Subject: Walking robot for next year's range

Hello,

We sell toys under our own brand and have them made under contract. For next year we want a battery walking toy robot for children from three up, with a sword in one fist and a blaster in the other. We plan 200,000 a year and can pay about US$6 each, ex works and boxed.

Switched on, it should walk forward on its legs over a hard floor, a metre in 25 seconds or less, and talk. We want lights in its eyes, thighs and weapons, and one that wanders to and fro behind a chest window. Children will turn the upper body right round, again and again, and the thigh lights must survive that. The arms move by hand from hanging to level and stay put with a weapon of up to 15 g in each fist.

It may stand 330 mm high and weigh 600 g with cells. It runs on three AA cells (IEC R6, up to 14.5 by 50.5 mm), so 4.5 V, and should play for four hours at about 1.5 W.

Children will hold the legs while it walks; nothing may break or burn out. A 67 N pull down a leg must do no harm, nor a 67 N push on a fist when the arm is at the end of its travel. The cells must be reachable only with a tool, and the cover's screw must stay with the cover, as IEC 62115 asks.

The maker is a plastics moulder with a hand assembly line. Its toolroom wants plain two-part moulds, and each side slide costs us extra. The line has screwdrivers, soldering irons and small hand presses, but no robots.

Kind regards,
Product manager, toys

## Design

**Walking without lifting a foot**

A real step means shifting the weight over one foot and balancing there, which takes more mechanism than US$6 allows. I let the robot shuffle. Both feet stay on the floor, each on two rubber-tyred rollers that turn forward and lock backward. As the legs swing in opposite phase, one foot holds while the other rolls ahead.

Each leg is 104 mm from hip to ankle. A crank with 4 mm throw works in a slotted lever 25 mm above the hip, so the leg swings asin(4/25) = 9.2° each way and the foot travels 2 × 104 × 4/25 = 33 mm. One crank turn gives two such steps, 67 mm.

With a rigid ankle, the 46 mm between roller axles would tilt by 9.2° and lift one roller 46 × sin 9.2° = 7 mm. So every leg is a parallelogram: a driving link, and an idler link 15 mm behind it, both pinned to the sole. The sole stays level without a drive of its own.

The rollers lock by 36 ratchet teeth and a pawl that falls by its own weight, which saves four springs. A tooth is π × 16/36 = 1.4 mm at the tyre, the most a step loses there. A rib in the sole stops each pawl after 15° of lift, so it can't fall over when the toy tumbles. A skid under the heel, 0.5 mm off the floor, catches the robot when it rocks back.

**One motor above a waist that turns**

Two motors, one a leg, would need keeping in step, and the price rules them out. One 130-size motor does the walking and moves the chest light.

In the pelvis it would sit close to its work, but the cells are in the torso and the waist turns endlessly. Sliding contacts would then carry the motor's 0.6 A starting current. I stand the motor in the torso and send a shaft down the waist axis instead. Only the thigh lamps' 20 mA or so crosses the waist electrically, through two phosphor bronze brushes on a slip ring.

At 7,000 rpm the motor gives 0.5 mN·m. Three spur stages of module 0.5 (9:28, 8:28, 8:36) and an 8:24 crown stage make 147:1, so the crank turns at 48 rpm. With a tenth lost in each stage it gets 0.0005 × 147 × 0.65 = 0.048 N·m. For walking, I let each foot roll 67 mm a turn under half the weight, with a drag of three tenths: 2 × 2.5 N × 0.3 × 0.067 m / 2π = 0.016 N·m. Leaving out a 3.5:1 stage would give about 0.015 N·m, with nothing in hand.

Height settles where the cells go. The bay is 55.5 mm tall. Stacked over the drive, it would take the robot from 298.5 mm to about 354 mm, past the 330 mm limit. The cells therefore stand side by side in the back, behind the motor and gearbox.

On top of the waist shaft a second pinion turns a 28-tooth wheel, whose pin rocks a slotted arm with one LED by 32° each way. A row of LEDs would need more outputs from the speech chip.

**When a child holds on**

The motor's stall torque would reach the crank as more than 0.2 N·m, so the crown wheel drives through a toothed clutch. Its spring sits at 12 N and rises to 14 N as the 0.8 mm teeth ride up. With 35° flanks and friction of 0.2 on teeth and jaws it slips at about 14 N × 5.35 mm × 1.3 = 0.1 N·m. A resettable 0.5 A fuse guards the wiring.

A 67 N pull down a leg can fall wholly on either hip rod, 24 mm out from the frame that holds it. The 5 mm front rod then sees 67 × 24/12.3 = 131 MPa, and the 4 mm rear rod 67 × 24/6.3 = 256 MPa. The rear rod is cold-headed C10C. The front one also takes sideways pushes, so it is hard-drawn C45.

The arms turn on hollow acetal pivots with an O-ring each, squeezed 0.25 mm. A click ratchet would hold harder, but only in steps. Two lugs on each pivot meet ribs in the torso at 0° and 90°. A push of 67 N at the fist, 82 mm out, puts 67 × 82/(2 × 11) = 250 N on each lug. Below the pivot's collar, where the ribs touch it, a lug is 8 by 2.5 mm and bends at 250 × 2.5/26.7 = 23 MPa.

**Shells, moulds and lights**

At 200,000 a year the shells are injection-moulded ABS. Head, torso and pelvis part front and back; arms, pods and legs part left and right. Every half then leaves a two-part mould, with 1.5° of draft on most walls. Only the crest, sole and lamp arm need slides. One mould makes both halves of the hip frame, and another both halves of the sword's hilt.

Mass sets the 1.6 mm wall. Of 500 g, cells and motor are 85 g and most of the rest is moulding. If only half of that followed the wall, 2.4 mm would add some 100 g and reach the limit.

Gears, links, cranks and rollers are moulded acetal, which runs on steel with a little grease. The gearbox and hip frame are nylon, and so are the two 9-tooth pinions: with only 0.8 mm under their teeth, nylon yields round a knurl where acetal would split. Lenses, blade and light guide are polycarbonate. Pins and shafts are cold-headed wire running in moulded holes; ball bearings would spend money on a load of a few newtons. The cell contacts are blanked steel strip, and the tyres are pressed rubber. Torso, pelvis and weapon bodies are metallised; trim and soles are sprayed silver.

The weapons come out of the fists, so I keep contacts out of them. A lamp in each fist shines into a light guide in the weapon's peg, and a sprung leaf in the fist clicks into a notch.

Motor, speaker, switch, LEDs, O-rings and screws are bought. Thirty-four of the screws are one size, 2.6 by 8 mm, which suits a hand line. The wires are 0.8 mm over their insulation and soldered at both ends. They pass through the neck, the hollow shoulder pivots and a hole beside each hip. The chest lamp's leads flex with each sweep, so they hang in a wide loop over the arm's pivot, with a slit post taking the pull off the solder.

The line builds gearbox, legs, arms, head and hip frame separately. The legs go on the hip rods and the pelvis closes round the frame. The gearbox is lowered onto the pelvis, with its shaft through the neck. The torso back takes both, then the arms and the head, the last wires are soldered, and the torso front shuts everything in with four screws from behind. Parents only ever open the battery door. A repairer takes out those four screws.

**What the brief gets**

- Height, 330 mm: met, 298.5 mm to the crest with the arms hanging. A raised sword reaches higher, so its blade is only 96 mm long. That keeps the tip 113 mm from the shoulder and at most 214 + 113 = 327 mm high; with 30 mm more blade it would pass the limit, at 351 mm.
- Mass, 600 g: met by estimate, about 500 g; to be weighed.
- A metre in 25 s: met with fresh cells, about 20 s after the ratchets' loss. Worn cells slow it; to be tested.
- Three AA cells, 4.5 V: met; the bay is 45 by 55.5 mm, and three of the largest take 43.5 by 50.5 mm.
- About 1.5 W: not shown yet. Motor 0.25 A, speaker and lamps about 0.08 A: 0.33 × 4.5 = 1.5 W, but the current has to be measured.
- Four hours: that takes 1.3 Ah from the cells; to be tested.
- Talk and lights: speaker and lamps are drawn, but the sound board's chip and circuit aren't in the model yet.
- Full turn of the waist with thigh lights: no wire crosses the waist, so it turns endlessly; the wear of the brushes is to be tested. Turning it also turns the drive pinion against the crown wheel, so the legs move, the gears turn back or the clutch slips. That stays open: the buyer has to say whether the legs may move then. If not, the waist shaft needs a coupling that lets go when the motor stops; one that only slips would have to carry the walking torque, and so would still move the legs.
- Arms holding 15 g: to be tested; it rests on O-ring friction.
- Legs held: the clutch slips at under half the stall torque, but friction can move that between 0.07 and 0.15 N·m. To be tested.
- 67 N down a leg: the front rod holds, at 131 MPa against some 500. The rear rod's 256 MPa needs hard-drawn wire, which yields above 300, so its drawing must say so; the screwed and pressed joints are to be tested.
- 67 N on a fist: the lugs hold, at 23 MPa against acetal's 60 or so; the ribs that they meet, and the four dogs between pivot and pod, at about 200 N each, are to be tested.
- Cells behind a tool and a captive screw: met; the screw's 2.5 mm thread can't drop through the door's 2.1 mm hole.
- US$6: not costed; parts, moulds and labour have still to be priced. One motor, plain bearings, shared moulds and few slides serve it.

Weak spots remain. A sideways 67 N at the sole, 135 mm below the hip, would put 9 N·m on the front rod, some 740 MPa if the pelvis didn't help. The same force on the tip of the toe would bend the rear rod. Rods of 6 mm in hard-drawn C45 would see some 430 and 300 MPa, under its yield; they and their links have to be worked out before release. The chest lamp's leads will tire in time; I estimate 500 hours, still to be tested.

design.py (build123d, millimetres) builds the pieces and their assembly, and ends with product, the parts list, where each made piece names the folder of its shop programs. Its other words: bodies: what moves as one, the first standing still; joins: how the copies of a body hold; joints: a tree, each at 0 in the pose drawn; holds_by: the pair that keeps a setting, or hand, or load; flexible: thin and springy; stops: copies that meet at the end of a range; loops: pins that close a linkage; couples: gears, screws, belts and cables; followers: pushed along until they touch; rolls: how it runs on the floor; cables: drawn only; order: each copy with the way it comes from, and how far; show: about six seconds of the product at work; set: formed after fitting; comes_out: pulls right out; along: threaded on before the wire is fixed; pushed: stays until it is moved on; limbs: a latch, tab or flap that bends as part of its piece; yearly: how many are made in a year; spec: the ratings, loads, sizes and flows of such a product; drives: what moves each axis; tools: tool points with their payload. Part 1 of 4:

FILE: design.py
"""Battery walking toy robot with sword and blaster."""

from contextlib import contextmanager
from functools import cache
from itertools import groupby
from math import acos, asin, atan2, cos, degrees, hypot, pi, radians, sin, tan

from build123d import *


def rect(x0, x1, y0, y1):
    return [(x0, y0), (x1, y0), (x1, y1), (x0, y1)]


def both(half):
    """A symmetric outline from its right half."""
    return half + [(-x, *rest) for x, *rest in reversed(half) if x]


def polar(radius, angle, about=(0, 0)):
    return about[0] + radius * cos(radians(angle)), about[1] + radius * sin(radians(angle))


def even_rows(rows):
    """Rows (y, half width, height, fullness) of a hull that is the same on both sides."""
    return [(y, -half, half, top, full) for y, half, top, full in rows]


# ---------------------------------------------------------------- Mouldings and screws
WALL, RIB, DRAFT = 1.6, 1.2, 1.5
SLOPE = tan(radians(DRAFT))
BOND = 0.05  # bond line under trim and lenses
SCREW_D, SCREW_L, SHORT_SCREW_L, LONG_SCREW_L = 2.6, 8, 6, 10  # tapping screws
PILOT, SCREW_HOLE, BOSS_D, WELL_D, TUBE_D = 2.1, 2.8, 5.5, 5.4, 7.8
SPIGOT, SCREW_SEAT = 1.0, 2.4  # a boss's reach into the other half, and the height of the screw's seat there

# ---------------------------------------------------------------- Axes and pose
HIP_Z, LEG_X, LEG_LENGTH = 135, 31.5, 104
WAIST_Z, SHOULDER_Z, NECK_Z, ARM_X = 174, 214, 242, 63
ANKLE_HIGH, IDLER_Y = 31.3, 15  # ankle pins above the floor; idler link behind the driving link
CRANK_UP, CRANK_THROW, CRANK_POSE = 25, 4, 30  # crankshaft above the hips, and how far it is past dead centre
ELBOW, FOREARM_DROP = (5, -40), 35  # behind and below the shoulder; degrees below level

# ---------------------------------------------------------------- Head: heights from the neck seat
NECK_R, HELMET_R, DOME_Y, JAW_Y, BROW_Y = 13.9, 16.3, 33, 21, 26.5
NECK_KEY, NECK_KEY_DEEP, NECK_PLATE = 9, 7, 2  # the square neck in the torso's top plate
EAR = [(4.5, 5), (17, 5.3), (21.2, 9.5), (21.2, 32.3), (4.5, 32.3)]
EAR_FRONT = [(5, 5.5), (16.8, 5.8), (20.8, 9.8), (20.8, 24.2), (5, 24.2)]
CHEEK, CHEEK_RIBS = [(8, 7.6), (13.6, 7.6), (14.4, 24.4), (8.7, 24.4)], (15.6, 17.6, 19.6, 21.6)
VISOR_FRAME = both([(11.8, 24.6), (15.7, 30.4), (12.4, 35.6)])
BROW, NOSE_PLATES = [(31.5, 17), (36, 17.2), (39.4, 15.3)], [(29.6, 4.6, 19.6), (26.3, 4.1, 19.1), (23, 3.5, 18.6)]  # a plate's apex, half width and height
VISOR_OPENING = both([(0, 30.1), (5, 27.6), (10.5, 27), (12.6, 29.5), (10.2, 33.9)])
VISOR = both([(11.2, 26.7), (13.3, 29.6), (10.8, 34.3)])
FACE = both([(7.1, 6.4), (8.5, 25.5)])
MASK_BASE, VISOR_BASE, MASK_PEGS, EYE_LAMP = 7, 7.6, [(-5, 14), (5, 14)], (0, 30.6, 9.6)
CREST_FOOT, CREST_TOP, CREST_WINDOW = 39.5, 56.5, (4, 6, 51)  # the window's width, height and middle
CREST_SEAT, HEAD_SCREWS = 12.9, [(-15.8, 14), (15.8, 14)]
SPEAKER_D, SPEAKER_Y, SPEAKER_RIM, SPEAKER_MAGNET = 27, 23.5, 2.5, 2.5
GRILLE_SLOTS = (17.5, 20.5, 23.5, 26.5, 29.5)

# ---------------------------------------------------------------- Torso: heights from the waist; rows of height, half width, depth, fullness
CHEST = even_rows([(1, 30, 27, 0.58), (7, 32, 27.5, 0.6), (16, 33.5, 27.3, 0.62), (24, 34.5, 27, 0.66), (31, 38.4, 29.3, 0.74), (42, 39, 30, 0.75), (52, 38.5, 28.3, 0.74), (58, 36, 23.5, 0.7), (63, 32, 18, 0.68), (66, 27, 14.5, 0.68)])
BACK = [(*row[:3], deep, row[4]) for row, deep in zip(CHEST, (26, 27, 27, 27, 27, 27, 26.5, 25, 21.5, 18))]
SHOULDER_Y, YOKE_X = SHOULDER_Z - WAIST_Z, 44.6
YOKE = [(17, 0), (19, 10), (29, 16), (52, 16), (62.5, 10.5), (64, 0)]
FLANK = [(22, 10.2), (35.6, 5.6), (39.8, 13), (39.8, 29), (22, 29)]
FIN = [(58, [(14.2, 0), (15.1, 12.2), (33.9, 12.2), (34.8, 0)]), (76.7, [(22.4, 0), (22.7, 4.5), (28.2, 4.5), (28.5, 0)])]
WINDOW_Y, WINDOW_RECESS, WINDOW_FLOOR, WINDOW_BACK = 41.3, (20, 6), 30.8, 29.3
WINDOW_FRAME, WINDOW_CROWN, WINDOW_BOW, MULLIONS = (56.4, 26.4), 34.8, 140, (-11.2, 0, 11.2)
PANES, PANE_HIGH = [(2.4, 9), (13.4, 19.3)], 10
SIDE_WINDOW, SIDE_BEZEL, SIDE_TILT, SIDE_FACE = [(30.6, 34), (36.8, 31.5), (36.8, 51.1), (30.6, 48.6)], rect(28.3, 39.1, 28.8, 53.8), -1.15, 22.8
SIDE_LENS_BASE, SIDE_SEAT, SIDE_LEDGE, SIDE_LAMP = SIDE_FACE - 5.4, SIDE_FACE - 2.75, 6.1, (33.4, WINDOW_Y, 13.6)
ROUND_LENS, ROUND_LENS_D, ROUND_LENS_SEAT = (27.3, 18), 7.2, 23
KEEL, WING = both([(7.6, 2.2), (10.8, 30.6)]), [(6, 1.9), (11.8, 1.9), (20.5, 19.5), (20.5, 25), (6, 28)]
LOUVRES = (5.3, 10.5, 15.7, 20.9)
TORSO_SCREWS = [(side * x, y) for side in (1, -1) for x, y in ((34, 14.5), (33.2, 55.8))]
PIVOT_D, WAIST_D, RING_CORD, RING_SQUEEZE = 17, 20, 1.5, 0.25  # journals and their O-rings
PIVOT_COLLAR_X, PIVOT_COLLAR_T, PIVOT_RING_X, SHOULDER_RANGE = 39.3, 1.9, 42, 90
STOP_X, LUG_W, LUG_R = 37, 8, 13.5  # the stop ribs in the torso, and the two lugs of a pivot, which share a 67 N push on the fist at 23 MPa
WAIST_COLLAR_Y, WAIST_RING_Y, WAIST_RIBS = 5.8, 3.6, [(-0.45, 0.45), (2.3, 3.2), (5.1, 6), (7.9, 8.8), (10.7, 12.3)]  # the waist's bearing is a comb of ribs
CELL_D, CELL_L, CELL_PITCH = 14.3, 50.3, 14.8  # IEC R6 (AA)
BAY_X, BAY_LOW, BAY_HIGH, BAY_FLOOR, BAY_RIM = 22.5, 6, 61.5, 16, 31.3
CONTACT_T, CONTACT_TAB, CONTACT_UP = 0.5, 4, 7.3
DOOR_TABS, DOOR_SCREW, DOOR_BOSS = (12, 56), (29, 36), 27.3
DOOR_THREAD, DOOR_SCREW_L, DOOR_THREAD_L, NUT_FLATS, NUT_T = 2.5, 10, 3.7, 5, 2  # captive screw as IEC 62115 asks, and ISO 4032 nut
NUT_SEAT = DOOR_BOSS - 2
STAKE_D, STAKE_T, STAKE_BORE = 6, 1.2, 3  # the hot punch, and the bead that it forms behind the nut
SWITCH_AT, SWITCH_FACE, SWITCH_SEAT, SWITCH_HOLES, SWITCH_TRAVEL = (-33, 39), 27, 21.4, 15, 3  # SS12F15 slide switch
BOARD_AT, BOARD_SIZE, BOARD_T, BOARD_HOLES, BOARD_SEAT = (8, 48.5), (38, 24), 0.8, 29, 9.2

# ---------------------------------------------------------------- Pelvis: heights from the hips
BELT = even_rows([(24.8, 30.5, 29, 0.6), (30, 31.1, 29.6, 0.6), (37.2, 31.6, 30, 0.6)])
GROIN_X = 16.2
GROIN = [(-18.6, 12, 11, 11), (-15.4, 14.8, 20.5, 19), (-8, GROIN_X, 24.5, 22), (8, GROIN_X, 26.5, 23), (31, GROIN_X, 25.4, 23)]  # height, half width, depth in front, depth behind
DECK_R, FLANGE_Y, FLANGE_TOP, FLANGE_R, FLANGE_RIM = 28.6, 45, 46.6, 12.5, 0.8
PELVIS_SCREWS = [(-20.5, 29.8), (20.5, 29.8), (0, -11.5)]

# ---------------------------------------------------------------- Legs: seen from the side, from the hip, with x backward
THIGH = [(-25, 21.4, 20), (22.5, 21.4, 20), (23, -20, 40), (20, -56, 13), (-21, -56, 13), (-26.2, -17, 50)]
THIGH_HALF, THIGH_TAPER, THIGH_EDGE = 14.4, 0.03, {"outer": 11.5, "inner": 7.5}
VENTS, VENT_HIGH = [(5.3, 6.5), (-2.8, 6.9), (-10.8, 7.3)], 3.7  # height and half width
SHIN = [(y, [(front, 0), (front + 0.4, face), (a, side), (b, side), (back - 0.5, heel), (back, 0)]) for y, front, face, a, b, side, heel, back in [
    (-98, -35.5, 18, -17, 16, 20.7, 16, 28), (-86.5, -33, 13.8, -16, 14, 19.4, 13.2, 26.8), (-75, -31.2, 10.9, -14.5, 13, 17.4, 11.3, 26.4),
    (-63.5, -30.6, 10.2, -14.5, 11.5, 16.7, 10.6, 25), (-52, -30.6, 10.6, -15, 9.5, 17.9, 10, 22.6), (-40.5, -30.6, 11.2, -15, 7, 19.2, 9.5, 21.8)]]
NOTCH_TOP, NOTCH_HALF = -84.5, (12.4, 8.9)
KNEE_BOSS, CALF_DISC, ANKLE_BOSS = (0, -36.8), (0, -75), (9, -102.7)
LEG_SCREWS = [(0, -24), CALF_DISC, (-10.5, -56)]
HOOD = both([(0, -39.4, 10), (6.6, -42.2, 6), (9.9, -48.8, 1.6), (13.8, -40.8, 3), (9, -30, 14), (0, -25.4, 10)])
HOOD_BOW = even_rows([(-51, 15.6, 36.8, 0.68), (-38, 16, 37.6, 0.64), (-25, 16.2, 37.8, 0.6)])
SHIELD = even_rows([(-66.6, 3.6, 4.6, 0.8), (-58, 7, 5.9, 0.66), (-48, 9.8, 6.6, 0.56), (-38, 10, 6.8, 0.52)])
SHIELD_BASE, GUARD_BASE, GUARD_TAB = 28.6, 19, (-58, -52)
HOOD_BEAD, SEAM = both([(0, -39.2, 10), (6.8, -42, 6), (9.4, -47.4), (11, -46.6), (8.1, -40.6, 7.5), (0, -37.3, 12)]), 0.25
CAP_T, CAP_FOOT, CAP_REACH, CAP_INNER = 2, 7.5, 17.5, 12.5
THIGH_LENS_X, THIGH_LENS_RIBS, LENS_T = -20, (1.25, -6.8), 1.3
HIP_DISC_D = 14
FRONT_ROD_D, REAR_ROD_D, ROD_END_D, DISC_STEM_D, DISC_STEM = 5, 4, 4, 9.4, 6
HIP_HUB_D, HIP_HEX, LINK_W = 12, 10.2, 15  # with the front rod they bear 67 N on a foot
ROD_SLOT, IDLER_FORK_Y, IDLER_W, HIP_WIRES = 4.75, -12, 5.4, (9.2, 0)
LINK_T, LINK_HUB, ANKLE_HUB = 3, 8, 4.5  # thickness, and half the length of the hubs

# ---------------------------------------------------------------- Feet: from under the front ankle pin; rows of y, half width, height, fullness
FOOT = even_rows([(-56, 13.5, 7.5, 0.7), (-53, 18.4, 10.2, 0.74), (-46, 21.8, 13.4, 0.78), (-35, 23.2, 18.6, 0.82), (-20, 24, 24, 0.88), (0, 24.5, 25.6, 0.88), (16, 24, 24, 0.84), (26, 21.8, 20.5, 0.78), (31.5, 16.5, 14.5, 0.7)])
FOOT_RIM, SOLE_Z, HEEL_Y = 2, 1.5, 35
SKID_Z = 0.5  # a skid under the heel catches the robot when it rocks back
ANKLE_HOUSING = even_rows([(-32, 9.6, 22, 0.7), (-27, 13, 31.5, 0.8), (-18, 15.3, 35.4, 0.88), (12, 15.3, 35.6, 0.92), (21, 14, 35.2, 0.9), (24.8, 12.4, 33.6, 0.88)])
TOE = both([(11.8, -58.8, 1.8), (16.4, -54, 1.8), (15, -45.2, 3)])
HEEL = even_rows([(26.4, 21.8, 20.8, 0.78), (31.5, 18.6, 17, 0.73), (HEEL_Y, 13.4, 12, 0.7)])
SCALLOP_Y, SCALLOP_R = 10, 8.5  # under the ankle bosses
INSTEP_R, INSTEP_HALF = 35.3, 8.5
ROLLERS_Y, TYRE_D, TYRE_BORE, TYRE_SEAT, TYRE_W = (-30, 16), 16, 11.3, 11.6, 6
ROLLER_HUB = TYRE_W + 0.4  # leaves the roller end play between the sole's cheeks
RATCHET_D, RATCHET_TEETH, RATCHET_DEEP, PAWL_PIVOT = 13, 36, 0.6, (4.4, 10.7)
PAWL_TAIL, PAWL_LIFT, TYRE_WINDOW = (4.2, -0.9), 15, 7.6  # the tail meets a rib of the sole, so that the pawl can't fall over
PIN_D, PIN_L, CHEEK_IN, CHEEK_OUT = 2, 14, 4.8, 6.9
FOOT_SCREWS, FOOT_SEAT = [(-14.5, -13), (14.5, -13)], 6

# ---------------------------------------------------------------- Arms: seen from the side, from the shoulder; forearm and fist from the elbow
POD = [(-13.5, -23.4, 3), (16.5, -23.4, 3), (22.5, -8, 22), (21.5, 12, 14), (12, 22.8, 7), (-5.5, 22.8, 5), (-14.5, 15, 3), (-20.2, 4, 2.5), (-21.6, -10, 24)]
POD_IN, POD_OUT, POD_LEAN, POD_FINS = 16.6, 21.6, 6, [(-22.8, -0.3), (-21.3, -13.2)]
POD_WINDOW = [(-11, -26), (14.8, -26), (14.3, -8), (10.3, -2.5), (-7.2, -2.5), (-11, -8)]
POD_SCREWS, PIVOT_SCREWS, PIVOT_WIRES = [(-5, 13.2), (10, 13.2)], [(-3.9, 0), (3.9, 0)], (0, -4.2)
POD_PAD, ARM_BOSS_TOP, ARM_RIBS = POD_IN + 1.5, POD_IN - 0.4, (6.4, -9)
PIVOT_L, PIVOT_END, PIVOT_DOGS, DOG_R, DOG_ANGLE = ARM_X - POD_PAD - PIVOT_COLLAR_X, 1.8, (58, 122, 238, 302), (6, 8), 28
UPPER_ARM = [(-45, -8.5, 14.5, 12, 0.8), (-32, -10, 14.5, 12.6, 0.8), (-20, -10.4, 14, 12.6, 0.8), (-4, -10.8, 12, 12.2, 0.85), (4, -10, 10, 11.6, 0.85), (8.5, -7.5, 7.5, 10, 0.85)]
DELTOID = [(-30.5, -3, 7, 11.5, 0.6), (-25, -7.5, 11, 13.6, 0.62), (-15, -9.6, 13, 17.8, 0.66), (-8, -9.4, 12.4, 19.8, 0.68), (-3, -6.3, 9.3, 19.8, 0.68)]
FOREARM = [(-43, -10.3, 7.6, 10.4, 0.72), (-34, -12.3, 9.3, 12.8, 0.72), (-19, -15, 10.5, 15, 0.72), (-4, -15.5, 11, 14, 0.8), (6, -13, 10, 13.4, 0.8), (11.5, -8, 6, 11.6, 0.8)]
ELBOW_BOSS_D, ELBOW_BOSS_OUT = 10, 18.2
GRIP_X, FIST_TOP, FINGER, KNUCKLES = -55, 10, 6.1, (-67, -67.5, -66.6, -64.8)
ARM_SCREWS = [(2, -28.5), (-13.5, -56)]
PEG, PEG_L, GUIDE, FIST_LAMP = 7, 12, 3, -7.6  # weapon peg's socket, light guide and lamp
CATCH_Y, CATCH_ROOT, CATCH_BITE = -5.8, 12.1, 0.45  # the leaf that clicks into the peg's notch

# ---------------------------------------------------------------- Weapons: from the top of the fist, with x backward
HILT_HIGH, GUARD_D, BLADE_L, BLADE_WIDE, BLADE_TIP, BLADE_NODES = 15, 17.5, 96, 7, 3.6, 7  # a raised sword stays under 330 mm
TANG_W, TANG_T, TANG_FOOT, TANG_NOTCH, NOTCH_DEEP = 6, 4.3, 2.8, (4.4, 5.8), 0.7  # the hilt closes on the tang's notches
BORE_Y, MUZZLE_X, MUZZLE_L, MUZZLE_D = 4, -37, 15, 9.6
RECEIVER = [(-3, 1.2), (29, 3), (33, 8), (33, 17), (24, 18.2), (-3, 16.2)]
FORESTOCK = [(-34, -1), (-14.5, -1), (-12.5, 1), (3, 1), (3, 14), (-22, 13.6), (-34, 9.5)]
BLASTER_SCREWS, BLASTER_SEAT = [(25, 10), (-17.5, 9.4)], 3.4

# ---------------------------------------------------------------- Drive
MODULE, CROWN_MODULE = 0.5, 0.7
PRESSED_PINION, PINION, WHEEL, LAST_WHEEL, CROWN, CHEST_WHEEL = 9, 8, 28, 36, 24, 28
SHIFT, LONG_TIP, BACKLASH = 0.5, 0.4, 0.16  # in modules; the contact ratio is 1.3, and over 1.1 with the bearings' play taken up
PRESS, KNURL_PRESS = 0.06, 0.02  # interference on plain steel, and under the knurls of pins and shafts, which bite 0.1 more but are drawn plain
GEAR_RUN, RUN, MOULDED_RUN = 0.1, 0.15, 0.2  # play of a gear's bearing, of another moulded hole on steel, and of one on a moulding
SECOND_SHAFT = polar(MODULE * (PINION + LAST_WHEEL) / 2, 228)
FIRST_SHAFT = polar(MODULE * (PINION + WHEEL) / 2, 176, SECOND_SHAFT)
MOTOR_AT = polar(MODULE * (PRESSED_PINION + WHEEL) / 2, 117, FIRST_SHAFT)
CHEST_CENTRES, CHEST_THROW, CHEST_STUD, CHEST_CORING, LAMP_REACH = MODULE * (PRESSED_PINION + CHEST_WHEEL) / 2, 4.9, 2.5, 1.8, 17.5
WIRE_GRIP = (3.7, -6)  # on the lamp arm
GEARBOX = [(14.5, 12), (-29.8, 12), (-29.8, -7.5), (-19, -18), (8.5, -18), (14.5, -11.5)]
GEARBOX_Z, GEARBOX_HIGH, CASE_T, GEAR_W, GEAR_STEP = 186, 13, 1.4, 2.4, 3
GEAR_SHAFT_L, GEAR_SHAFT_KNURL = 14, (0.2, 1.4)  # from its foot, which is flush with the case's underside
GEARBOX_SCREWS = [(11.1, 8.5), (11.1, -7.6), (-9.2, 8.8)]
HIP_FRAME = both([(19, -4.5), (19, 4), (16.5, 18), (12, 36.6)])
FRAME_HALF, FRAME_SCREW, FRAME_TOP, DRIVE_HUB_D = 7.5, (10.5, 11), 43, 7.6
CRANK_HEX, CRANK_HUB_D, CRANK_SEAT, CRANK_PIN_D, LEVER_X, LEVER_T = 4, 7.6, 6.3, 5, 10.9, 2.8
CLUTCH_TEETH, CLUTCH_DEEP, CLUTCH_R, CLUTCH_T = 12, 0.8, (4.4, 6.3), 1.4
CLUTCH_ROOT, CLUTCH_CREST = 27, 3  # degrees of a tooth: flanks of 35 degrees, which let go at 0.1 N m (0.07 to 0.15 with friction of 0.1 to 0.3, the jaws' included)
JAWS, JAW_R, JAW_L, JAW_PLAY = 3, (5.1, 6.5), 4.4, 2
CLUTCH_JOURNAL, CLUTCH_SEAT, CLUTCH_STEP, HUB_FLANGE = 5.5, 4.7, -0.5, 1.2  # the crankshaft's diameters under crown and hub, and the shoulder between them
SLIP_TRACKS, SLIP_PADS, SLIP_T, SLIP_BORE = (8, 10.8), 5.8, 1.0, 8.6
BRUSH_T, BRUSH_W, BRUSH_ROOT, BRUSH_REACH, BRUSH_BEND, BRUSH_TIP, BRUSH_R = 0.12, 1.6, 3.2, 9.5, 32, 1, 0.6
PINION_L, OUTPUT_L, ARM_Z, ARM_T, RETAINER_Z = 3.6, 7.6, 18.5, 1.8, 20.5  # heights on the gearbox
WAIST_JOURNAL, WAIST_SEAT, RETAINER_D, RETAINER_L = 2.5, 3, 4.5, 2.4
CROWN_BACK, CROWN_T, CROWN_TOOTH, CROWN_R, CROWN_FLOAT = 5.5, 1.5, 1.55, (8, 9.4), 0.1
DRIVE_PINION_Y, DRIVE_PINION_L = 32.2, 11.3  # above the hips
FRONT_ROD_L, REAR_ROD_L, CRANKSHAFT_L, ROD_COLLAR, ROD_TIP, PIN_TIP = 97, 79, 19.2, (1.4, 2), 0.3, 0.2

# ---------------------------------------------------------------- Electrics
SINGLE_W, BRIDGE_W, CONTACT_HIGH, CONTACT_LEG, CONTACT_BARB = 10, 10 + CELL_PITCH, 11.6, 4.6, 0.15
CONTACT_EYE, WIRE_HOLE = ((0, 1.6 - CONTACT_LEG), 1.2), 0.8
WIRE_D, PAD_PITCH, PAD_ROW, MOTOR_TAGS, SLIP_PAD_ANGLE = 0.8, 2.8, 9.3, [(5.6, -4), (5.6, 4)], 14
WIRE_PADS = {"motor": (-15, PAD_ROW), "right fist": (-8.5, PAD_ROW), "speaker": (-2, PAD_ROW), "eye": (4.5, PAD_ROW), "left fist": (13.4, PAD_ROW),
             "chest": (-8.5, -PAD_ROW), "sides": (-2.5, -PAD_ROW), "thighs": (3.4, -PAD_ROW), "supply": (13.4, -PAD_ROW)}
LAMP_LOOP = [(0, 1, 212.5), (-5, -4.5, 214), (-5, -5, 221), (0, 0, 224), (1.5, 4, 219.5), (2.5, 1.5, 215.5)]  # the chest lamp's leads take up its swing in a wide loop over its pivot
CONTACT_SLOTS = [(-CELL_PITCH, BAY_HIGH, -1), (CELL_PITCH / 2, BAY_HIGH, -1), (-CELL_PITCH / 2, BAY_LOW, 1), (CELL_PITCH, BAY_LOW, 1)]


# ---------------------------------------------------------------- Moulded features
# A moulding is drawn on its parting plane, z = 0, and leaves the core toward +z. A shell is its skin less its core.
def strip(a, b, width):
    """The outline of a bar from a to b."""
    side = Vector(0, 0, 1).cross(Vector(b) - Vector(a)).normalized() * width / 2
    return [(p.X, p.Y) for p in (Vector(a) - side, Vector(b) - side, Vector(b) + side, Vector(a) + side)]


def inset(points, by):
    """The corners of an outline, drawn either way round, with its sides moved in by one distance or by one each."""
    spots = [Vector(p[:2]) for p in points]
    steps = by if isinstance(by, list) else [by] * len(spots)
    way = 1 if sum(a.cross(b).Z for a, b in zip(spots, spots[1:] + spots[:1])) > 0 else -1
    inward = [Vector(0, 0, way).cross(b - a).normalized() for a, b in zip(spots, spots[1:] + spots[:1])]
    corners = []
    for k, spot in enumerate(spots):
        a, b, p, q = inward[k - 1], inward[k], steps[k - 1], steps[k]
        turn = a.cross(b).Z
        shift = a * p if abs(turn) < 1e-6 else Vector(p * b.Y - q * a.Y, q * a.X - p * b.X) / turn
        corners.append((spot + shift, turn * way > 0))
    return corners


def shrunk(points, by):
    return [(spot.X, spot.Y) for spot, _ in inset(points, by)]


def contour(points, by=0.0, r=0.0, height=lambda p: 0):
    """An outline moved in by so much, with its corners rounded by r or by their own third number."""
    corners, turns, edges = inset(points, by), [], []
    for k, (spot, convex) in enumerate(corners):
        back, on = corners[k - 1][0] - spot, corners[(k + 1) % len(corners)][0] - spot
        radius = points[k][2] if len(points[k]) > 2 else r
        if not radius:
            turns.append([spot])
            continue
        half = radians(back.get_angle(on)) / 2
        reach = max(radius - (by if convex else -by), 0.2) / tan(half)
        reach = reach if len(points[k]) > 2 else min(reach, 0.45 * back.length, 0.45 * on.length)
        middle = (back.normalized() + on.normalized()).normalized() * reach * (1 - sin(half)) / cos(half)
        turns.append([spot + back.normalized() * reach, spot + middle, spot + on.normalized() * reach])
    turns = [[Vector(p.X, p.Y, height(p)) for p in turn] for turn in turns]
    for turn, following in zip(turns, turns[1:] + turns[:1]):
        edges += [Edge.make_three_point_arc(*turn)] if len(turn) > 1 else []
        edges.append(Edge.make_line(turn[-1], following[0]))
    return Wire(edges)


def between(a, b):
    """The face between two edges: a plane or a cone where it can be."""
    if a.geom_type == GeomType.LINE:
        if abs((a @ 1 - a @ 0).cross(b @ 0 - a @ 0).normalized().dot(b @ 1 - a @ 0)) < 1e-7:
            return Face(Wire.make_polygon([a @ 0, a @ 1, b @ 1, b @ 0]))
    elif (b.arc_center - a.arc_center).cross(a.normal()).length + a.normal().cross(b.normal()).length < 1e-7:
        return Face.revolve(Edge.make_line(a @ 0, b @ 0), degrees(a.length / a.radius), Axis(a.arc_center, (a @ 0 - a.arc_center).cross(a % 0)))
    return Face.make_surface_from_curves(a, b)


def ruled(wires):
    """The solid between outlines of as many edges each."""
    sides = [between(a, b) for low, high in zip(wires, wires[1:]) for a, b in zip(low.edges(), high.edges())]
    return Solid(Shell([Face(wires[0]), *sides, Face(wires[-1])]))


@contextmanager
def in_one_go(builder):
    """Features that follow each other are added, or cut, together."""
    builder.waiting = []
    yield
    for mode, features in groupby(builder.waiting, lambda feature: feature.mode):
        add([solid for feature in features for solid in feature.solids()], mode=mode)


class Feature(BasePartObject):
    """A solid that is added or cut; twin gives it on both sides of x = 0, and lying exchanges its x and y."""

    def __init__(self, solid, twin=False, lying=False, mode=Mode.ADD):
        waiting = getattr(BuildPart._get_context(self), "waiting", None)
        solid = solid.mirror(Plane((0, 0, 0), z_dir=(1, -1, 0))) if lying else solid
        super().__init__(Compound([solid, solid.mirror(Plane.YZ)]) if twin else solid, mode=mode if waiting is None else Mode.PRIVATE)
        self.mode = mode
        if waiting is not None:
            waiting.append(self)


class Plate(Feature):
    """A drafted block with a bevel (rise, run) round its top; tilt is the top's rise along x and y from the outline's middle. With wall, the room inside it."""

    def __init__(self, points, top, bevel=(0, 0), r=0.0, base=0.0, wall=0.0, tilt=(0, 0), draft=DRAFT, **how):
        middle = sum((Vector(p[:2]) for p in points), Vector()) / len(points)
        rise, run = bevel
        if wall and rise:
            lean = atan2(run, rise)
            rise, run = max(rise - wall * (1 - tan(lean / 2)), 0.3), max(run - wall * (1 - tan(pi / 4 - lean / 2)), 0.3)
        top -= wall * hypot(1, *tilt)
        level = lambda drop: lambda p: top - drop + (p - middle).dot(Vector(tilt))
        taper = wall + (max(level(rise)(Vector(p[:2])) for p in points) - base) * tan(radians(draft))
        wires = [contour(points, wall, r, lambda p: base), contour(points, taper, r, level(rise))]
        super().__init__(ruled(wires + ([contour(points, taper + run, r, level(0))] if rise else [])), **how)


class Pocket(Feature):
    """A cut that widens upward from its floor: a recess in a skin, or a rib in a core."""

    def __init__(self, points, floor, top=45.0, r=0.0, tilt=(0, 0), draft=DRAFT, mode=Mode.SUBTRACT, **how):
        middle, spread = sum((Vector(p[:2]) for p in points), Vector()) / len(points), (top - floor) * tan(radians(draft))
        level = lambda height: lambda p: height + (p - middle).dot(Vector(tilt))
        super().__init__(ruled([contour(points, 0, r, level(floor)), contour(points, -spread, r, level(top))]), mode=mode, **how)


class Pad(Feature):
    """A drafted block whose top edge is rounded; tilt as for a plate. With wall, the room inside it."""

    def __init__(self, points, top, edge, r=0.0, base=0.0, wall=0.0, tilt=None, draft=DRAFT, **how):
        with BuildPart() as pad:
            add(ruled([contour(points, wall + (z - base) * tan(radians(draft)), r, lambda p: z) for z in (base, top + 5 if tilt else top - wall)]))
            if tilt:
                slant(sum((Vector(*p[:2], top) for p in points), Vector()) / len(points), (-tilt[0], -tilt[1], 1), wall)
            fillet(pad.faces().sort_by(Axis.Z)[-1].edges(), max(edge - wall, 0.3))
        super().__init__(pad.part, **how)


class Post(Feature):
    """A round boss, pin or hole, d across at z = start and narrowing toward z = end (widening, if draft is negative)."""

    def __init__(self, at, d, start, end, draft=0.6, **how):
        far = d / 2 - abs(end - start) * tan(radians(draft))
        seat = Plane((*at, start), x_dir=(cos(1), sin(1), 0), z_dir=(0, 0, end - start))
        super().__init__(Solid.make_cone(d / 2, far, abs(end - start), seat) if draft else Solid.make_cylinder(d / 2, abs(end - start), seat), **how)


class Barrel(Feature):
    """Half of a turned shape that lies on the parting plane along y: steps are (y, radius). Its end faces are coned for draft."""

    def __init__(self, steps, at=0.0, **how):
        line = [(steps[0][0] - steps[0][1] * SLOPE, 0), *steps, (steps[-1][0] + steps[-1][1] * SLOPE, 0)]
        super().__init__(Solid.revolve(Face(Wire.make_polygon([(at + r, y) for y, r in line])), 180, Axis((at, 0, 0), (0, -1, 0))), **how)


class Drum(Feature):
    """Half of a disc that lies on the parting plane, from start to end along y, with drafted flat faces."""

    def __init__(self, radius, start, end, **how):
        disc = Solid.make_cylinder(radius, end - start + 2, Plane((0, start - 1, 0), x_dir=(0, 0, -1), z_dir=(0, 1, 0)))
        faces = ruled([contour(rect(-99, 99, start, end), z * SLOPE / 2.2, 0, lambda p: z) for z in (0, radius + 1)])
        super().__init__(disc.intersect(faces).solid(), **how)


class Turned(Feature):
    """A shape turned about z from an outline of (radius, z), with a third number where a corner is rounded."""

    def __init__(self, profile, at=(0, 0), **how):
        section = Face(contour(profile)).rotate(Axis.X, 90).rotate(Axis.Z, 57)
        super().__init__(Solid.revolve(section, 360, Axis.Z).moved(Pos(at)), **how)


class Frustum(Feature):
    """A block from one outline at base to a smaller one at top, with a bevel there. With wall, the room inside it."""

    def __init__(self, low, high, top, r=0.0, base=0.0, wall=0.0, bevel=0.0, **how):
        rings = [(low, wall, base), (high, wall, top - wall - bevel), (high, wall + bevel, top - wall)]
        super().__init__(ruled([contour(points, by, r, lambda p: z) for points, by, z in rings[:3 if bevel else 2]]), **how)


class Facets(Feature):
    """A faceted body along y through rows (y, [(x, z), ...]), each a line from the parting plane over the top and back. With wall, the room inside it."""

    def __init__(self, rows, wall=0.0, r=0.0, open_start=False, flowing=False, **how):
        wires = []
        for k, (y, line) in enumerate(rows):
            steps = []
            for i, (a, b) in enumerate(zip(line, line[1:])):
                normal = Vector(b[1] - a[1], a[0] - b[0]).normalized()
                rates = [(Vector(other[i]) + Vector(other[i + 1]) - Vector(a) - Vector(b)).dot(normal) / 2 / (at - y) for at, other in rows[max(k - 1, 0):k + 2] if at != y]
                steps.append(wall * hypot(1, sum(map(abs, rates)) / len(rates)))
            spots = [(p.X, p.Y) for p, _ in inset(line, steps + [0])]
            end = (k == 0) - (k == len(rows) - 1)
            y += -0.5 * bool(wall) if open_start and k == 0 else end * wall
            section = contour([(*spots[0], 0), *spots[1:-1], (*spots[-1], 0)], 0, r and max(r - wall, 0.4), lambda p: -y - end * p.Y * SLOPE)
            wires.append(section.rotate(Axis.X, 90))
        super().__init__(Solid.make_loft(wires).moved(Pos(0, 0, -0.1)).split(Plane.XY) if flowing else ruled(wires), **how)


def eased(rows, count):
    """Rows at even steps on curves that pass through the given ones and never overshoot them."""
    steps = [hypot(b[0] - a[0], max(abs(v - u) for u, v in zip(a[1:4], b[1:4]))) for a, b in zip(rows, rows[1:])]
    rates = [[(v - u) / h for u, v in zip(a, b)] for a, b, h in zip(rows, rows[1:], steps)]
    slopes = [rates[0], *([2 * p * q / (p + q) if p * q > 0 else 0 for p, q in zip(a, b)] for a, b in zip(rates, rates[1:])), rates[-1]]
    for i in range(count):
        s, k = i * sum(steps) / (count - 1), 0
        while k < len(steps) - 1 and s > steps[k]:
            s, k = s - steps[k], k + 1
        t, h = s / steps[k], steps[k]
        yield [(1 + 2 * t) * (1 - t) ** 2 * a + t * (1 - t) ** 2 * h * p + t * t * (3 - 2 * t) * b + t * t * (t - 1) * h * q for a, b, p, q in zip(rows[k], rows[k + 1], slopes[k], slopes[k + 1])]


@cache
def hull(rows, wall):
    rows = [list(row) for row in rows]
    slope = lambda k, i: (rows[min(k + 1, len(rows) - 1)][i] - rows[max(k - 1, 0)][i]) / (rows[min(k + 1, len(rows) - 1)][0] - rows[max(k - 1, 0)][0])
    rows = [[row[0], *(row[i] + wall * hypot(1, slope(k, i)) * (1 if i == 1 else -1) for i in (1, 2, 3)), row[4]] for k, row in enumerate(rows)]
    first, last, wires = rows[0][0] + wall, rows[-1][0] - wall, []
    rows[0][0], rows[-1][0] = first - 0.1, last + 0.1
    for y, x0, x1, top, full in eased(rows, 14):
        middle, reach, lean = (x0 + x1) / 2, full * (x1 - x0) / 2, full * top * SLOPE
        poles = [(x0, y, -0.3), (x0 + lean, y, full * top), (middle - reach, y, top), (middle + reach, y, top), (x1 - lean, y, full * top), (x1, y, -0.3)]
        wires.append(Wire([Edge.make_bspline(poles, [0, 0, 0, 0, 1, 1, 2, 2, 2, 2], 3), Edge.make_line(poles[-1], poles[0])]))
    return Solid.make_loft(wires).intersect(ruled([contour(rect(-99, 99, first, last), z * SLOPE, 0, lambda p: z) for z in (0, 60)])).solid()


class Hull(Feature):
    """A smooth body along y through rows (y, x0, x1, height, fullness): 0.55 is an ellipse, 1 nearly square. With wall, the room inside it."""

    def __init__(self, rows, wall=0.0, **how):
        super().__init__(hull(tuple(rows), wall), **how)


class Relief(Feature):
    """A panel that follows a hull, standing so much proud of it, or sunk in if that is negative."""

    def __init__(self, points, rows, proud, r=0.0, base=10.0, **how):
        surface = hull(tuple(rows), -proud)
        stamp = ruled([contour(points, 0, r, lambda p: base), contour(points, 0.4 if proud > 0 else -0.4, r, lambda p: 40)])
        super().__init__((stamp & surface if proud > 0 else stamp - surface).solid(), mode=Mode.ADD if proud > 0 else Mode.SUBTRACT, **how)


def prism(points, start, end):
    """A side outline of (y, z), drawn out along x."""
    with BuildPart() as body:
        with BuildSketch(Plane.YZ.offset(start)):
            make_face(contour(points).edges())
        extrude(amount=end - start)
    return body.part


def slant(point, normal, wall):
    """Cuts away what lies beyond a slanted plane."""
    way = Vector(normal).normalized()
    split(bisect_by=Plane(Vector(point) - way * wall, z_dir=way), keep=Keep.BOTTOM)


def screw_wells(spots, seat=SCREW_SEAT):
    """In a skin: the wells that the screw heads sink into."""
    for spot in spots:
        Post(spot, WELL_D, seat, 45, draft=-0.6, mode=Mode.SUBTRACT)


def well_tubes(spots, seat=SCREW_SEAT):
    """In a core: the tubes round the wells, each with a socket for the other half's boss and the screw's hole."""
    for spot in spots:
        Post(spot, TUBE_D, 0, 45, draft=-0.6, mode=Mode.SUBTRACT)
    for spot in spots:
        Post(spot, BOSS_D + 0.15, 0, SPIGOT, draft=0)
        Post(spot, SCREW_HOLE, SPIGOT, seat, draft=0)


def tie(spot, width, reach):
    """In a core: joins a boss to the wall beside it, on both sides of x = 0."""
    Pocket(strip(spot, Vector(spot) + Vector(reach), width + 0.2), 0, 30, draft=0.6, twin=True)


def spigots(spots):
    """In a skin: the ends of the screw bosses, which locate in the other half."""
    for spot in spots:
        Post(spot, BOSS_D, 0, -SPIGOT, draft=5)


def screw_bosses(spots, heights):
    """In a core: the bosses, with pilot holes up to the given heights."""
    for spot in spots:
        Post(spot, BOSS_D, 0, 45, draft=-0.6, mode=Mode.SUBTRACT)
    for spot, height in zip(spots, heights):
        Post(spot, PILOT, -SPIGOT, height, draft=0.6)


def moulding(skin, core):
    with BuildPart() as piece:
        add(skin)
        add(core, mode=Mode.SUBTRACT)
    return piece.part


def other_hand(shape):
    with BuildPart() as piece:
        mirror(shape, Plane.XY)
    return piece.part


# ---------------------------------------------------------------- Head
@cache
def skull(wall):
    """Half of the helmet's turned body: neck, flare and dome."""
    low, neck, dome = wall, NECK_R - wall, HELMET_R - wall
    with BuildPart() as body:
        with BuildSketch():
            with BuildLine():
                Polyline((0, DOME_Y + dome), (0, low - 0.2), (neck, low + 0.3), (neck, JAW_Y + wall / 4), (dome, BROW_Y + wall / 4), (dome, DOME_Y))
                CenterArc((0, DOME_Y), dome, 0, 90)
            make_face()
        revolve(axis=Axis((0, 0, 0), (0, -1, 0)), revolution_arc=180)
    return body.part


def helmet_body(front, wall):
    with BuildPart() as body, in_one_go(body):
        add(skull(wall))
        if not wall:
            Barrel(BROW)
        Pad(EAR, 6.8 if front else 10, 2.8, 3.2, wall=wall, twin=True)
        if front:
            Pad(EAR_FRONT, 10.2, 2.6, 3, wall=wall, twin=True)
            Plate(CHEEK, 14.9 - wall / 3, (0.7, 0.7), wall=wall, tilt=(-0.25, 0.05), twin=True)
            Plate([(7.9, 0.6), (13.3, 0.6), (13.5, 11), (8.1, 11)], 10.6, wall=wall, tilt=(-0.7, 0), twin=True)  # the cheeks run on down the neck
        Plate(rect(-NECK_KEY, NECK_KEY, -NECK_PLATE - 1 - 4 * wall, 2 + 2 * wall), NECK_KEY_DEEP, wall=wall)  # square neck
        if not wall:
            Plate(rect(-11.5, 11.5, -NECK_PLATE - 2.2, -NECK_PLATE - 0.2), 9)  # flange
            Plate(rect(-3.2, 3.2, 46, 51), 5, (0.6, 0.6))  # locates the crest
    return body.part


def mask_seat():
    """The brow is cut back to the skull round the visor's frame."""
    with BuildPart() as seat:
        Pocket(shrunk(VISOR_FRAME, -0.1), MASK_BASE - 0.1, 20, 1.1, draft=0.6, mode=Mode.ADD)
        add(skull(0), mode=Mode.SUBTRACT)
    return seat.part


@cache
def helmet_front_form():
    with BuildPart() as skin, in_one_go(skin):
        add(helmet_body(True, 0))
        Facets([(y, [(-7.4, 0), (-7.1, 11.6), (-4.2, 14.8), (4.2, 14.8), (7.1, 11.6), (7.4, 0)]) for y in (0.4, 6.4)])  # throat
        Plate(rect(-1.6, 1.6, 0.6, 6.2), 15.4, (0.6, 0.9), base=14)
        for y in CHEEK_RIBS:
            Plate(rect(10, 12.4, y - 0.6, y + 0.6), 15.4 + 0.05 * (y - 16), (0.3, 0.3), base=14, tilt=(-0.25, 0), twin=True)
        Pocket(rect(7.9, 14.2, 7, 13.4), 13.7, 20, tilt=(-0.25, 0.35), draft=0.6, twin=True)  # the cheeks fall away below
        Feature(mask_seat(), mode=Mode.SUBTRACT)
        spigots(HEAD_SCREWS)
    with BuildPart() as core, in_one_go(core):
        add(helmet_body(True, WALL))
        Pocket(VISOR, MASK_BASE - 2, 18, 0.8, draft=0, mode=Mode.ADD)
        Post((VISOR[1][0] - 0.5, VISOR[1][1]), 2.2, MASK_BASE - 2, 12, draft=0)  # room for the visor's gate scar
        for peg in MASK_PEGS:
            Post(peg, 2.2, 9, 15, draft=0)
        tie(HEAD_SCREWS[1], 2.4, (6, 0))
        screw_bosses(HEAD_SCREWS, (8, 8))
        Post((0, SPEAKER_Y - 3), 3, SPEAKER_MAGNET, 15, draft=-1, mode=Mode.SUBTRACT)  # holds the speaker
    return skin.part, core.part


def make_helmet_front():
    return moulding(*helmet_front_form())


@cache
def helmet_back_form():
    with BuildPart() as skin:
        add(helmet_body(False, 0))
        screw_wells(HEAD_SCREWS)
    with BuildPart() as core, in_one_go(core):
        add(helmet_body(False, WALL))
        for y in GRILLE_SLOTS:
            Plate(rect(-6.5, 6.5, y - 0.75, y + 0.75), 17.5, r=0.6, base=9)
        for angle in (90, 240, 300):  # speaker seat
            Pocket(strip(polar(11.8, angle, (0, SPEAKER_Y)), polar(28, angle, (0, SPEAKER_Y)), RIB), 0.3, 16, draft=0.6)
        Post((0, SPEAKER_Y), SPEAKER_D + 0.2, 0, SPEAKER_RIM, draft=0)
        tie(HEAD_SCREWS[1], TUBE_D, (6, 0))
        well_tubes(HEAD_SCREWS)
    return skin.part, core.part


def make_helmet_back():
    return moulding(*helmet_back_form())


@cache
def mask_form():
    with BuildPart() as skin:
        Plate(VISOR_FRAME, 19, r=1, base=MASK_BASE)
        Barrel([(23, 17.2), (26.5, 17.9), (34.2, 18), (36.5, 17.2)], mode=Mode.INTERSECT)
        Plate(FACE, 17.2, (2.8, 3.2), 2.5, base=MASK_BASE)
        Frustum(both([(4.2, 18.4), (7.4, 26.6), (0, 31.6)]), both([(2.6, 19), (4, 26.6), (0, 29.2)]), 17.9, base=14.4)  # nose
        for y, half, top in NOSE_PLATES:  # three chevrons, each with a ridge
            Plate([(0, y - 3.5), (half, y - 4.7), (half, y - 1.9), (0, y)], top, base=15, tilt=(-0.3, 0), draft=0, twin=True)
        Plate(both([(3.1, 10.6), (3.9, 17.7)]), 19.4, (1.2, 1), 1.2, base=15)  # mouth
        Plate(both([(3.4, 6.9), (4.9, 8.6), (3.9, 10.4)]), 18.3, (1, 0.8), 0.9, base=13)  # chin
    with BuildPart() as core, in_one_go(core):
        add(skull(-BOND))
        Pocket(VISOR_OPENING, 8, 22, 0.6, draft=0, mode=Mode.ADD)
        Plate(rect(-2, 2, 8, 25.5), 16.1, (0.8, 0.8), base=12)
        for peg in MASK_PEGS:
            Post(peg, 2, 10, 15, draft=0, mode=Mode.SUBTRACT)
    return skin.part, core.part


def make_mask():
    return moulding(*mask_form())


def lamp_socket(at, mouth, floor):
    """In a core: a socket for a 3 mm lamp."""
    Post(at, 5.2, mouth, floor + 3, draft=-1, mode=Mode.SUBTRACT)
    Post(at, 3 + 2 * BOND, mouth, floor, draft=0)


@cache
def visor_form():
    with BuildPart() as skin:
        Plate(shrunk(VISOR, BOND), 18, r=0.8, base=VISOR_BASE, draft=0)
        Barrel([(20, HELMET_R - 0.1), (40, HELMET_R - 0.1)], mode=Mode.INTERSECT)
    with BuildPart() as core:
        Barrel([(20, HELMET_R - 1.5), (40, HELMET_R - 1.5)])
        lamp_socket(EYE_LAMP[:2], EYE_LAMP[2] + 1, EYE_LAMP[2] + 5.3)
    return skin.part, core.part


def make_visor():
    return moulding(*visor_form())


@cache
def crest_form():
    """Drawn upright, with y backward."""
    low, high = both([(6, -16.6), (6.3, -4), (5.8, 16.6)]), both([(4.4, -13.6), (4.4, -4), (4.2, 7)])
    wide, tall, middle = CREST_WINDOW
    with BuildPart() as skin:
        Frustum(low, high, CREST_TOP, 1.2, base=CREST_FOOT)
        Frustum(both([(5.3, -17.2), (5.6, -9)]), both([(5, -15.7), (5.3, -9)]), 48, 1, base=CREST_FOOT)  # brow plate
        Frustum(rect(-8.2, 8.2, -11, 15), rect(-4.9, 4.9, -10, 7.5), 52.5, 1.2, base=CREST_FOOT)  # skirt
        Plate(rect(-5.4, 5.4, 13, 16.9), CREST_FOOT + 1.6, r=1.2, base=CREST_FOOT)  # heel
    with BuildPart() as core:
        Frustum(low, high, CREST_TOP, 1.2, base=CREST_FOOT, wall=1.4)
        with Locations((0, 0, DOME_Y)):
            Sphere(HELMET_R + BOND, rotation=(0, 0, 90))
        with BuildSketch(Plane.XZ.offset(8)):  # the round foot of the brow plate
            with Locations((0, CREST_FOOT)):
                Rectangle(16, 9)
            with Locations((0, CREST_FOOT + 5.9)):
                Circle(5.8, mode=Mode.SUBTRACT)
        extrude(amount=12)
        Pocket(rect(-wide / 2 - 0.8, wide / 2 + 0.8, -16, 1 - CREST_SEAT), middle - tall / 2 - 0.9, CREST_TOP, draft=0.6)  # floor of the lens's seat
    with BuildPart() as slide:
        with BuildSketch(Plane.XZ.offset(CREST_SEAT)):
            with Locations((0, middle)):
                Rectangle(wide, tall)
        extrude(amount=6)
    return skin.part, core.part, slide.part


def make_crest():
    skin, core, slide = crest_form()
    with BuildPart() as crest:
        add(moulding(skin, core))
        add(slide, mode=Mode.SUBTRACT)
    return crest.part

def make_crest_lens():
    wide, tall, _ = CREST_WINDOW
    with BuildPart() as lens:
        Pad(rect(BOND - wide / 2, wide / 2 - BOND, BOND - tall / 2, tall / 2 - BOND), 2.4, 1.4, draft=0)
    return lens.part


# ---------------------------------------------------------------- Torso
def torso_body(rows, wall):
    with BuildPart() as body, in_one_go(body):
        Hull(rows, wall)
        Facets([(-YOKE_X, YOKE), (YOKE_X, YOKE)], wall, 7, lying=True)
        Pad(FLANK, 17.4, 3, 3.8, wall=wall, tilt=(-0.25, 0.1), twin=True)
        Facets(FIN, wall, 1, twin=True)
        if not wall:
            Barrel([(63, 14.8), (66.8, 14.8), (NECK_Z - WAIST_Z - 0.5, 14)])  # neck ring
            for y, deep in ((35.5, 16.7), (45, 16.7)):  # pads on the shoulder bands
                Plate(rect(39.6, 43.8, y - 3.8, y + 3.8), deep, (0.5, 0.5), base=14, twin=True)
            Plate(rect(38.6, 43.7, 55.5, 60.5), 13.7, (0.5, 0.5), base=9, tilt=(0, -0.52), twin=True)
    return body.part


def torso_seats(flip, ribs):
    """In a core: the seats for neck, shoulders and waist, and the ribs that hold the gearbox. flip is -1 for the half that is seen from behind."""
    bore, groove = 0.15, RING_CORD - RING_SQUEEZE
    top = NECK_Z - WAIST_Z
    low, high = GEARBOX_Z - WAIST_Z, GEARBOX_Z - WAIST_Z + GEARBOX_HIGH + CASE_T
    journal = lambda d, start, ring, end: [(start, d / 2 + bore), (ring - 1, d / 2 + bore), (ring - 1, d / 2 + groove), (ring + 1, d / 2 + groove), (ring + 1, d / 2 + bore), (end, d / 2 + bore)]
    Pocket(rect(PIVOT_COLLAR_X + PIVOT_COLLAR_T + 0.3, 46, SHOULDER_Y - 11, SHOULDER_Y + 11), 0, 20, draft=0.6, twin=True)
    Pocket(rect(STOP_X, PIVOT_COLLAR_X - 0.3, *sorted(SHOULDER_Y + flip * y for y in (LUG_W / 2 + 0.1, LUG_R))), LUG_W / 2, 20, draft=0.6, twin=True)  # stops the hanging and the raised arm
    for start, end in WAIST_RIBS:
        Pocket(rect(start, end, -1, WAIST_COLLAR_Y), 0, 32, draft=0.6, twin=start > 0)
    for x, face, reach, lid in ribs:
        Pocket(rect(flip * x - RIB / 2, flip * x + RIB / 2, low - 3, high + 3 * lid), face - reach, 32 if flip > 0 else BAY_FLOOR - 1, draft=0.6)
    Plate(rect(-12, 12, 60, top - NECK_PLATE), 9.6, draft=0.6)
    Plate(rect(-NECK_KEY - 0.1, NECK_KEY + 0.1, 60, top + 1), NECK_KEY_DEEP + 0.1)
    Barrel(journal(PIVOT_D, STOP_X - 1, PIVOT_RING_X, 46), SHOULDER_Y, lying=True, twin=True)
    Barrel(journal(WAIST_D, 0, WAIST_RING_Y, 7))
    for x, face, reach, lid in ribs:
        Plate(rect(flip * x - 2, flip * x + 2, low - 0.1, high + 0.2), face + 0.1, draft=0.6)


def window_frame():
    """A cushion that is bowed across the chest."""
    with BuildPart() as frame:
        with BuildSketch(Plane.XY.offset(15)):
            with Locations((0, WINDOW_Y)):
                RectangleRounded(*WINDOW_FRAME, 5)
        extrude(amount=22, taper=DRAFT)
        with Locations((0, WINDOW_Y, WINDOW_CROWN - WINDOW_BOW)):
            Cylinder(WINDOW_BOW, 40, rotation=(90, 0, 0), mode=Mode.INTERSECT)
        fillet(frame.faces().sort_by(Axis.Z)[-1].edges(), 2.2)
    return frame.part


def chest_armour(wall):
    Plate(SIDE_BEZEL, SIDE_FACE, r=1.5, wall=wall, tilt=(SIDE_TILT, 0), twin=True)
    Plate(WING, 29.2, (1.2, 1.2), 1.5, base=15, wall=wall, tilt=(-0.3, 0.03), twin=True)
    Plate(KEEL, 33.1, (2, 1.8), 1.5, base=20, wall=wall, tilt=(0, 0.08))


@cache
def torso_front_form():
    wide, high = WINDOW_RECESS
    with BuildPart() as skin, in_one_go(skin):
        add(torso_body(CHEST, 0))
        Relief(both([(0, 54.9), (14, 55.6), (27, 58.6), (31, 62.6), (24, 63.6), (14, 59.8), (0, 58.6)]), CHEST, 1.3, 1)  # collar
        Relief(both([(0, 60), (12.6, 61), (19, 64.6), (0, 64.7)]), CHEST, 0.9, 1)
        Relief(strip((15.5, 58), (25.5, 60.9), 1.8), CHEST, -0.2, 0.6, twin=True)  # slots in the collar
        for a, b in (((14.4, 3), (21.5, 15)), ((19, 3), (23.3, 10))):  # abdominal ribs
            Relief(strip(a, b, 2.8), CHEST, 1.2, 0.8, base=14, twin=True)
        Relief([(22, 24), (31, 24.3), (33, 27.2), (22, 27)], CHEST, 1.3, 0.8, twin=True)  # brows of the round lenses
        Feature(window_frame())
        chest_armour(0)
        Plate(both([(1.4, 53), (5.9, 57), (5.9, 62.7)]), 26.9, (1.5, 2.2), base=14, tilt=(0, -0.75))  # jewel
        Plate(rect(-0.8, 0.8, 54, 62.2), 27.4, (0.6, 0.5), base=20, tilt=(0, -0.75))  # and its ridge
        Post(ROUND_LENS, 11.2, 12, 26.3, draft=3, twin=True)
        Post((18.3, 20.7), 2.2, 26.4, 28.7, draft=10, twin=True)  # studs beside the round lenses
        Pocket(rect(-wide, wide, WINDOW_Y - high, WINDOW_Y + high), WINDOW_FLOOR, 35.5, 1, draft=46)
        for y in LOUVRES:
            Pocket(rect(-4.6, 4.6, y, y + 4), 31.9 + 0.08 * (y - 13.2), 36, tilt=(0, -0.18), draft=12)
        Pocket([(11.2, 10), (16.6, 22.4), (12.2, 23.8)], 28.2, 31, 0.5, tilt=(-0.3, 0.03), draft=14, twin=True)
        Pocket([(23, 69.5), (27.4, 69.5), (26.6, 73.4), (24, 73.4)], 6, 8, tilt=(0, -0.41), draft=20, twin=True)  # fin vents
        Post(ROUND_LENS, ROUND_LENS_D, ROUND_LENS_SEAT, 30, draft=0, twin=True, mode=Mode.SUBTRACT)
        Pocket(SIDE_WINDOW, SIDE_SEAT, SIDE_FACE + 1, 0.8, tilt=(SIDE_TILT, 0), draft=0, twin=True)
        for x in MULLIONS:
            Plate(rect(x - 1.9, x + 1.9, WINDOW_Y - high - 2.4, WINDOW_Y + high + 2.4), WINDOW_FLOOR + 1.7, (1.4, 1.2), base=WINDOW_FLOOR - 0.5)
        spigots(TORSO_SCREWS)
    with BuildPart() as core, in_one_go(core):
        add(torso_body(CHEST, WALL))
        chest_armour(WALL)
        Plate(rect(4, 10.6, 6, 25), 28.9, base=15, tilt=(-0.3, 0.03), twin=True)
        Pocket(rect(-5.6, 5.6, LOUVRES[0] - 1, LOUVRES[-1] + 5), 30.2, 35, tilt=(0, 0.08))
        Pocket([(9.8, 6.5), (18, 23), (11, 25.4)], 26.8, 31, 0.5, tilt=(-0.3, 0.03), twin=True)
        Plate(rect(-26.5, 26.5, WINDOW_Y - 11.6, WINDOW_Y + 11.6), WINDOW_BACK, (0.6, 0.6), 3.4, base=15)
        for y in (WINDOW_Y - 9.7, WINDOW_Y + 9.7):  # cores out the frame
            Plate(rect(-23, 23, y - 1.8, y + 1.8), WINDOW_BACK + 2.2, (0.7, 0.7), base=15)
        for x0, x1 in PANES:
            Pocket(rect(x0, x1, WINDOW_Y - PANE_HIGH / 2, WINDOW_Y + PANE_HIGH / 2), WINDOW_BACK - 1, WINDOW_FLOOR + 1, 0.5, draft=0, mode=Mode.ADD, twin=True)
        Post(ROUND_LENS, 7.4, 10, ROUND_LENS_SEAT - 1.4, draft=1.5, twin=True)
        Post(ROUND_LENS, 5, 20, ROUND_LENS_SEAT, draft=0, twin=True)
        torso_seats(1, [(-22.5, 15.2, 3.5, True), (11, 16, 4, True)])
        for way in (1, -1):  # ledges for the side lenses
            Pocket(rect(SIDE_WINDOW[0][0] - 0.9, SIDE_WINDOW[1][0] + 0.9, *sorted(WINDOW_Y + way * y for y in (SIDE_LEDGE, 11.5))), SIDE_SEAT - 1.8, SIDE_FACE, tilt=(SIDE_TILT, 0), draft=0.6, twin=True)
        screw_bosses(TORSO_SCREWS, (14.5, 12.2, 14.5, 12.2))
    return skin.part, core.part


def make_torso_front():
    return moulding(*torso_front_form())


def switch_pad(wall):
    x, y = SWITCH_AT
    Plate(rect(x - 5.6, x + 9, y - 12.6, y + 12.6), SWITCH_FACE, (1.5, 1.2), 2, wall=wall)


@cache
def torso_back_form():
    """Seen from behind."""
    # Battery box, switch and screws
    bay, middle = rect(-BAY_X, BAY_X, BAY_LOW, BAY_HIGH), (BAY_LOW + BAY_HIGH) / 2
    board_screws = [(-BOARD_AT[0] + side * BOARD_HOLES / 2, BOARD_AT[1]) for side in (1, -1)]
    switch_screws = [(SWITCH_AT[0], SWITCH_AT[1] + side * SWITCH_HOLES / 2) for side in (1, -1)]
    with BuildPart() as skin, in_one_go(skin):
        add(torso_body(BACK, 0))
        switch_pad(0)
        Plate(rect(-BAY_X - 3.9, BAY_X + 3, BAY_LOW - 3, BAY_HIGH + 3), BAY_RIM, r=2.5, base=12, draft=1)  # battery box
        Post(DOOR_SCREW, 9.4, 12, DOOR_BOSS, draft=1)
        Plate(rect(-BAY_X - 3.5, -BAY_X - 0.3, BAY_LOW + 1, BAY_HIGH - 0.5), BAY_RIM + 2.8, (0.6, 0.6), base=BAY_RIM - 1)  # bar over the door's tabs
        Pocket(bay, BAY_FLOOR, r=1, draft=0.6)
        for side in (1, -1):  # ribs between the cells
            Plate(rect(side * CELL_PITCH / 2 - 0.7, side * CELL_PITCH / 2 + 0.7, middle - 16, middle + 16), BAY_FLOOR + 3, base=BAY_FLOOR - 1)
        screw_wells(TORSO_SCREWS)
    with BuildPart() as core, in_one_go(core):
        add(torso_body(BACK, WALL))
        switch_pad(WALL)
        Pocket(shrunk(bay, -WALL + 0.1), BAY_FLOOR - WALL, r=2, draft=0.6)
        with Locations(DOOR_SCREW):  # the nut's pocket
            Plate(hexagon(NUT_FLATS + 0.15), NUT_SEAT, base=BAY_FLOOR, draft=0.7)
        Post(DOOR_SCREW, SCREW_HOLE, NUT_SEAT, DOOR_BOSS, draft=0)
        torso_seats(-1, [(-3.5, 12, 3.5, True), (-16, 12, 3.5, False)])
        motor_top = GEARBOX_Z - WAIST_Z + GEARBOX_HIGH + CASE_T + 25.1
        Pocket(rect(-MOTOR_AT[0] - RIB / 2, -MOTOR_AT[0] + RIB / 2, motor_top, motor_top + 4), 6.5, BAY_FLOOR - 1, draft=0.6)  # holds the motor down
        for spot in board_screws:
            Post(spot, BOSS_D, BOARD_SEAT, BAY_RIM, draft=-0.6, mode=Mode.SUBTRACT)
        for spot in switch_screws:
            Post(spot, 4.2, SWITCH_SEAT, SWITCH_FACE - 1, draft=-0.6, mode=Mode.SUBTRACT)
        for spot in board_screws:
            Post(spot, PILOT, BOARD_SEAT, BAY_FLOOR - 1.1)
        for spot in switch_screws:
            Post(spot, 1.6, SWITCH_SEAT, SWITCH_FACE - 0.9)
        x, y = SWITCH_AT
        Plate(rect(x - 1.8, x + 1.8, y - 3.3, y + 3.3), SWITCH_FACE + 1, base=SWITCH_FACE - 3, draft=0)
        for y in DOOR_TABS:
            Plate(rect(-BAY_X - 2.3, -BAY_X + 1, y - 3.2, y + 3.2), BAY_RIM + 1.4, base=12, draft=0.6)
        for x, end, way in CONTACT_SLOTS:
            Plate(rect(x - CONTACT_TAB / 2 + 0.04, x + CONTACT_TAB / 2 - 0.04, end, end + way * CONTACT_T), BAY_FLOOR + 0.1, base=BAY_FLOOR - WALL - 0.5, draft=0)
        tie(TORSO_SCREWS[0], TUBE_D, (7, 0))
        well_tubes(TORSO_SCREWS)
    return skin.part, core.part


def make_torso_back():
    """The mouth of the nut's pocket is heat-staked over the nut, to take the screwdriver's push."""
    nut = NUT_SEAT - NUT_T
    with BuildPart() as back:
        add(moulding(*torso_back_form()))
        Turned(rect(STAKE_BORE / 2, STAKE_D / 2, nut - STAKE_T, nut), DOOR_SCREW)
        Post(DOOR_SCREW, STAKE_D, nut - STAKE_T, BAY_FLOOR, draft=0, mode=Mode.SUBTRACT)
    return back.part
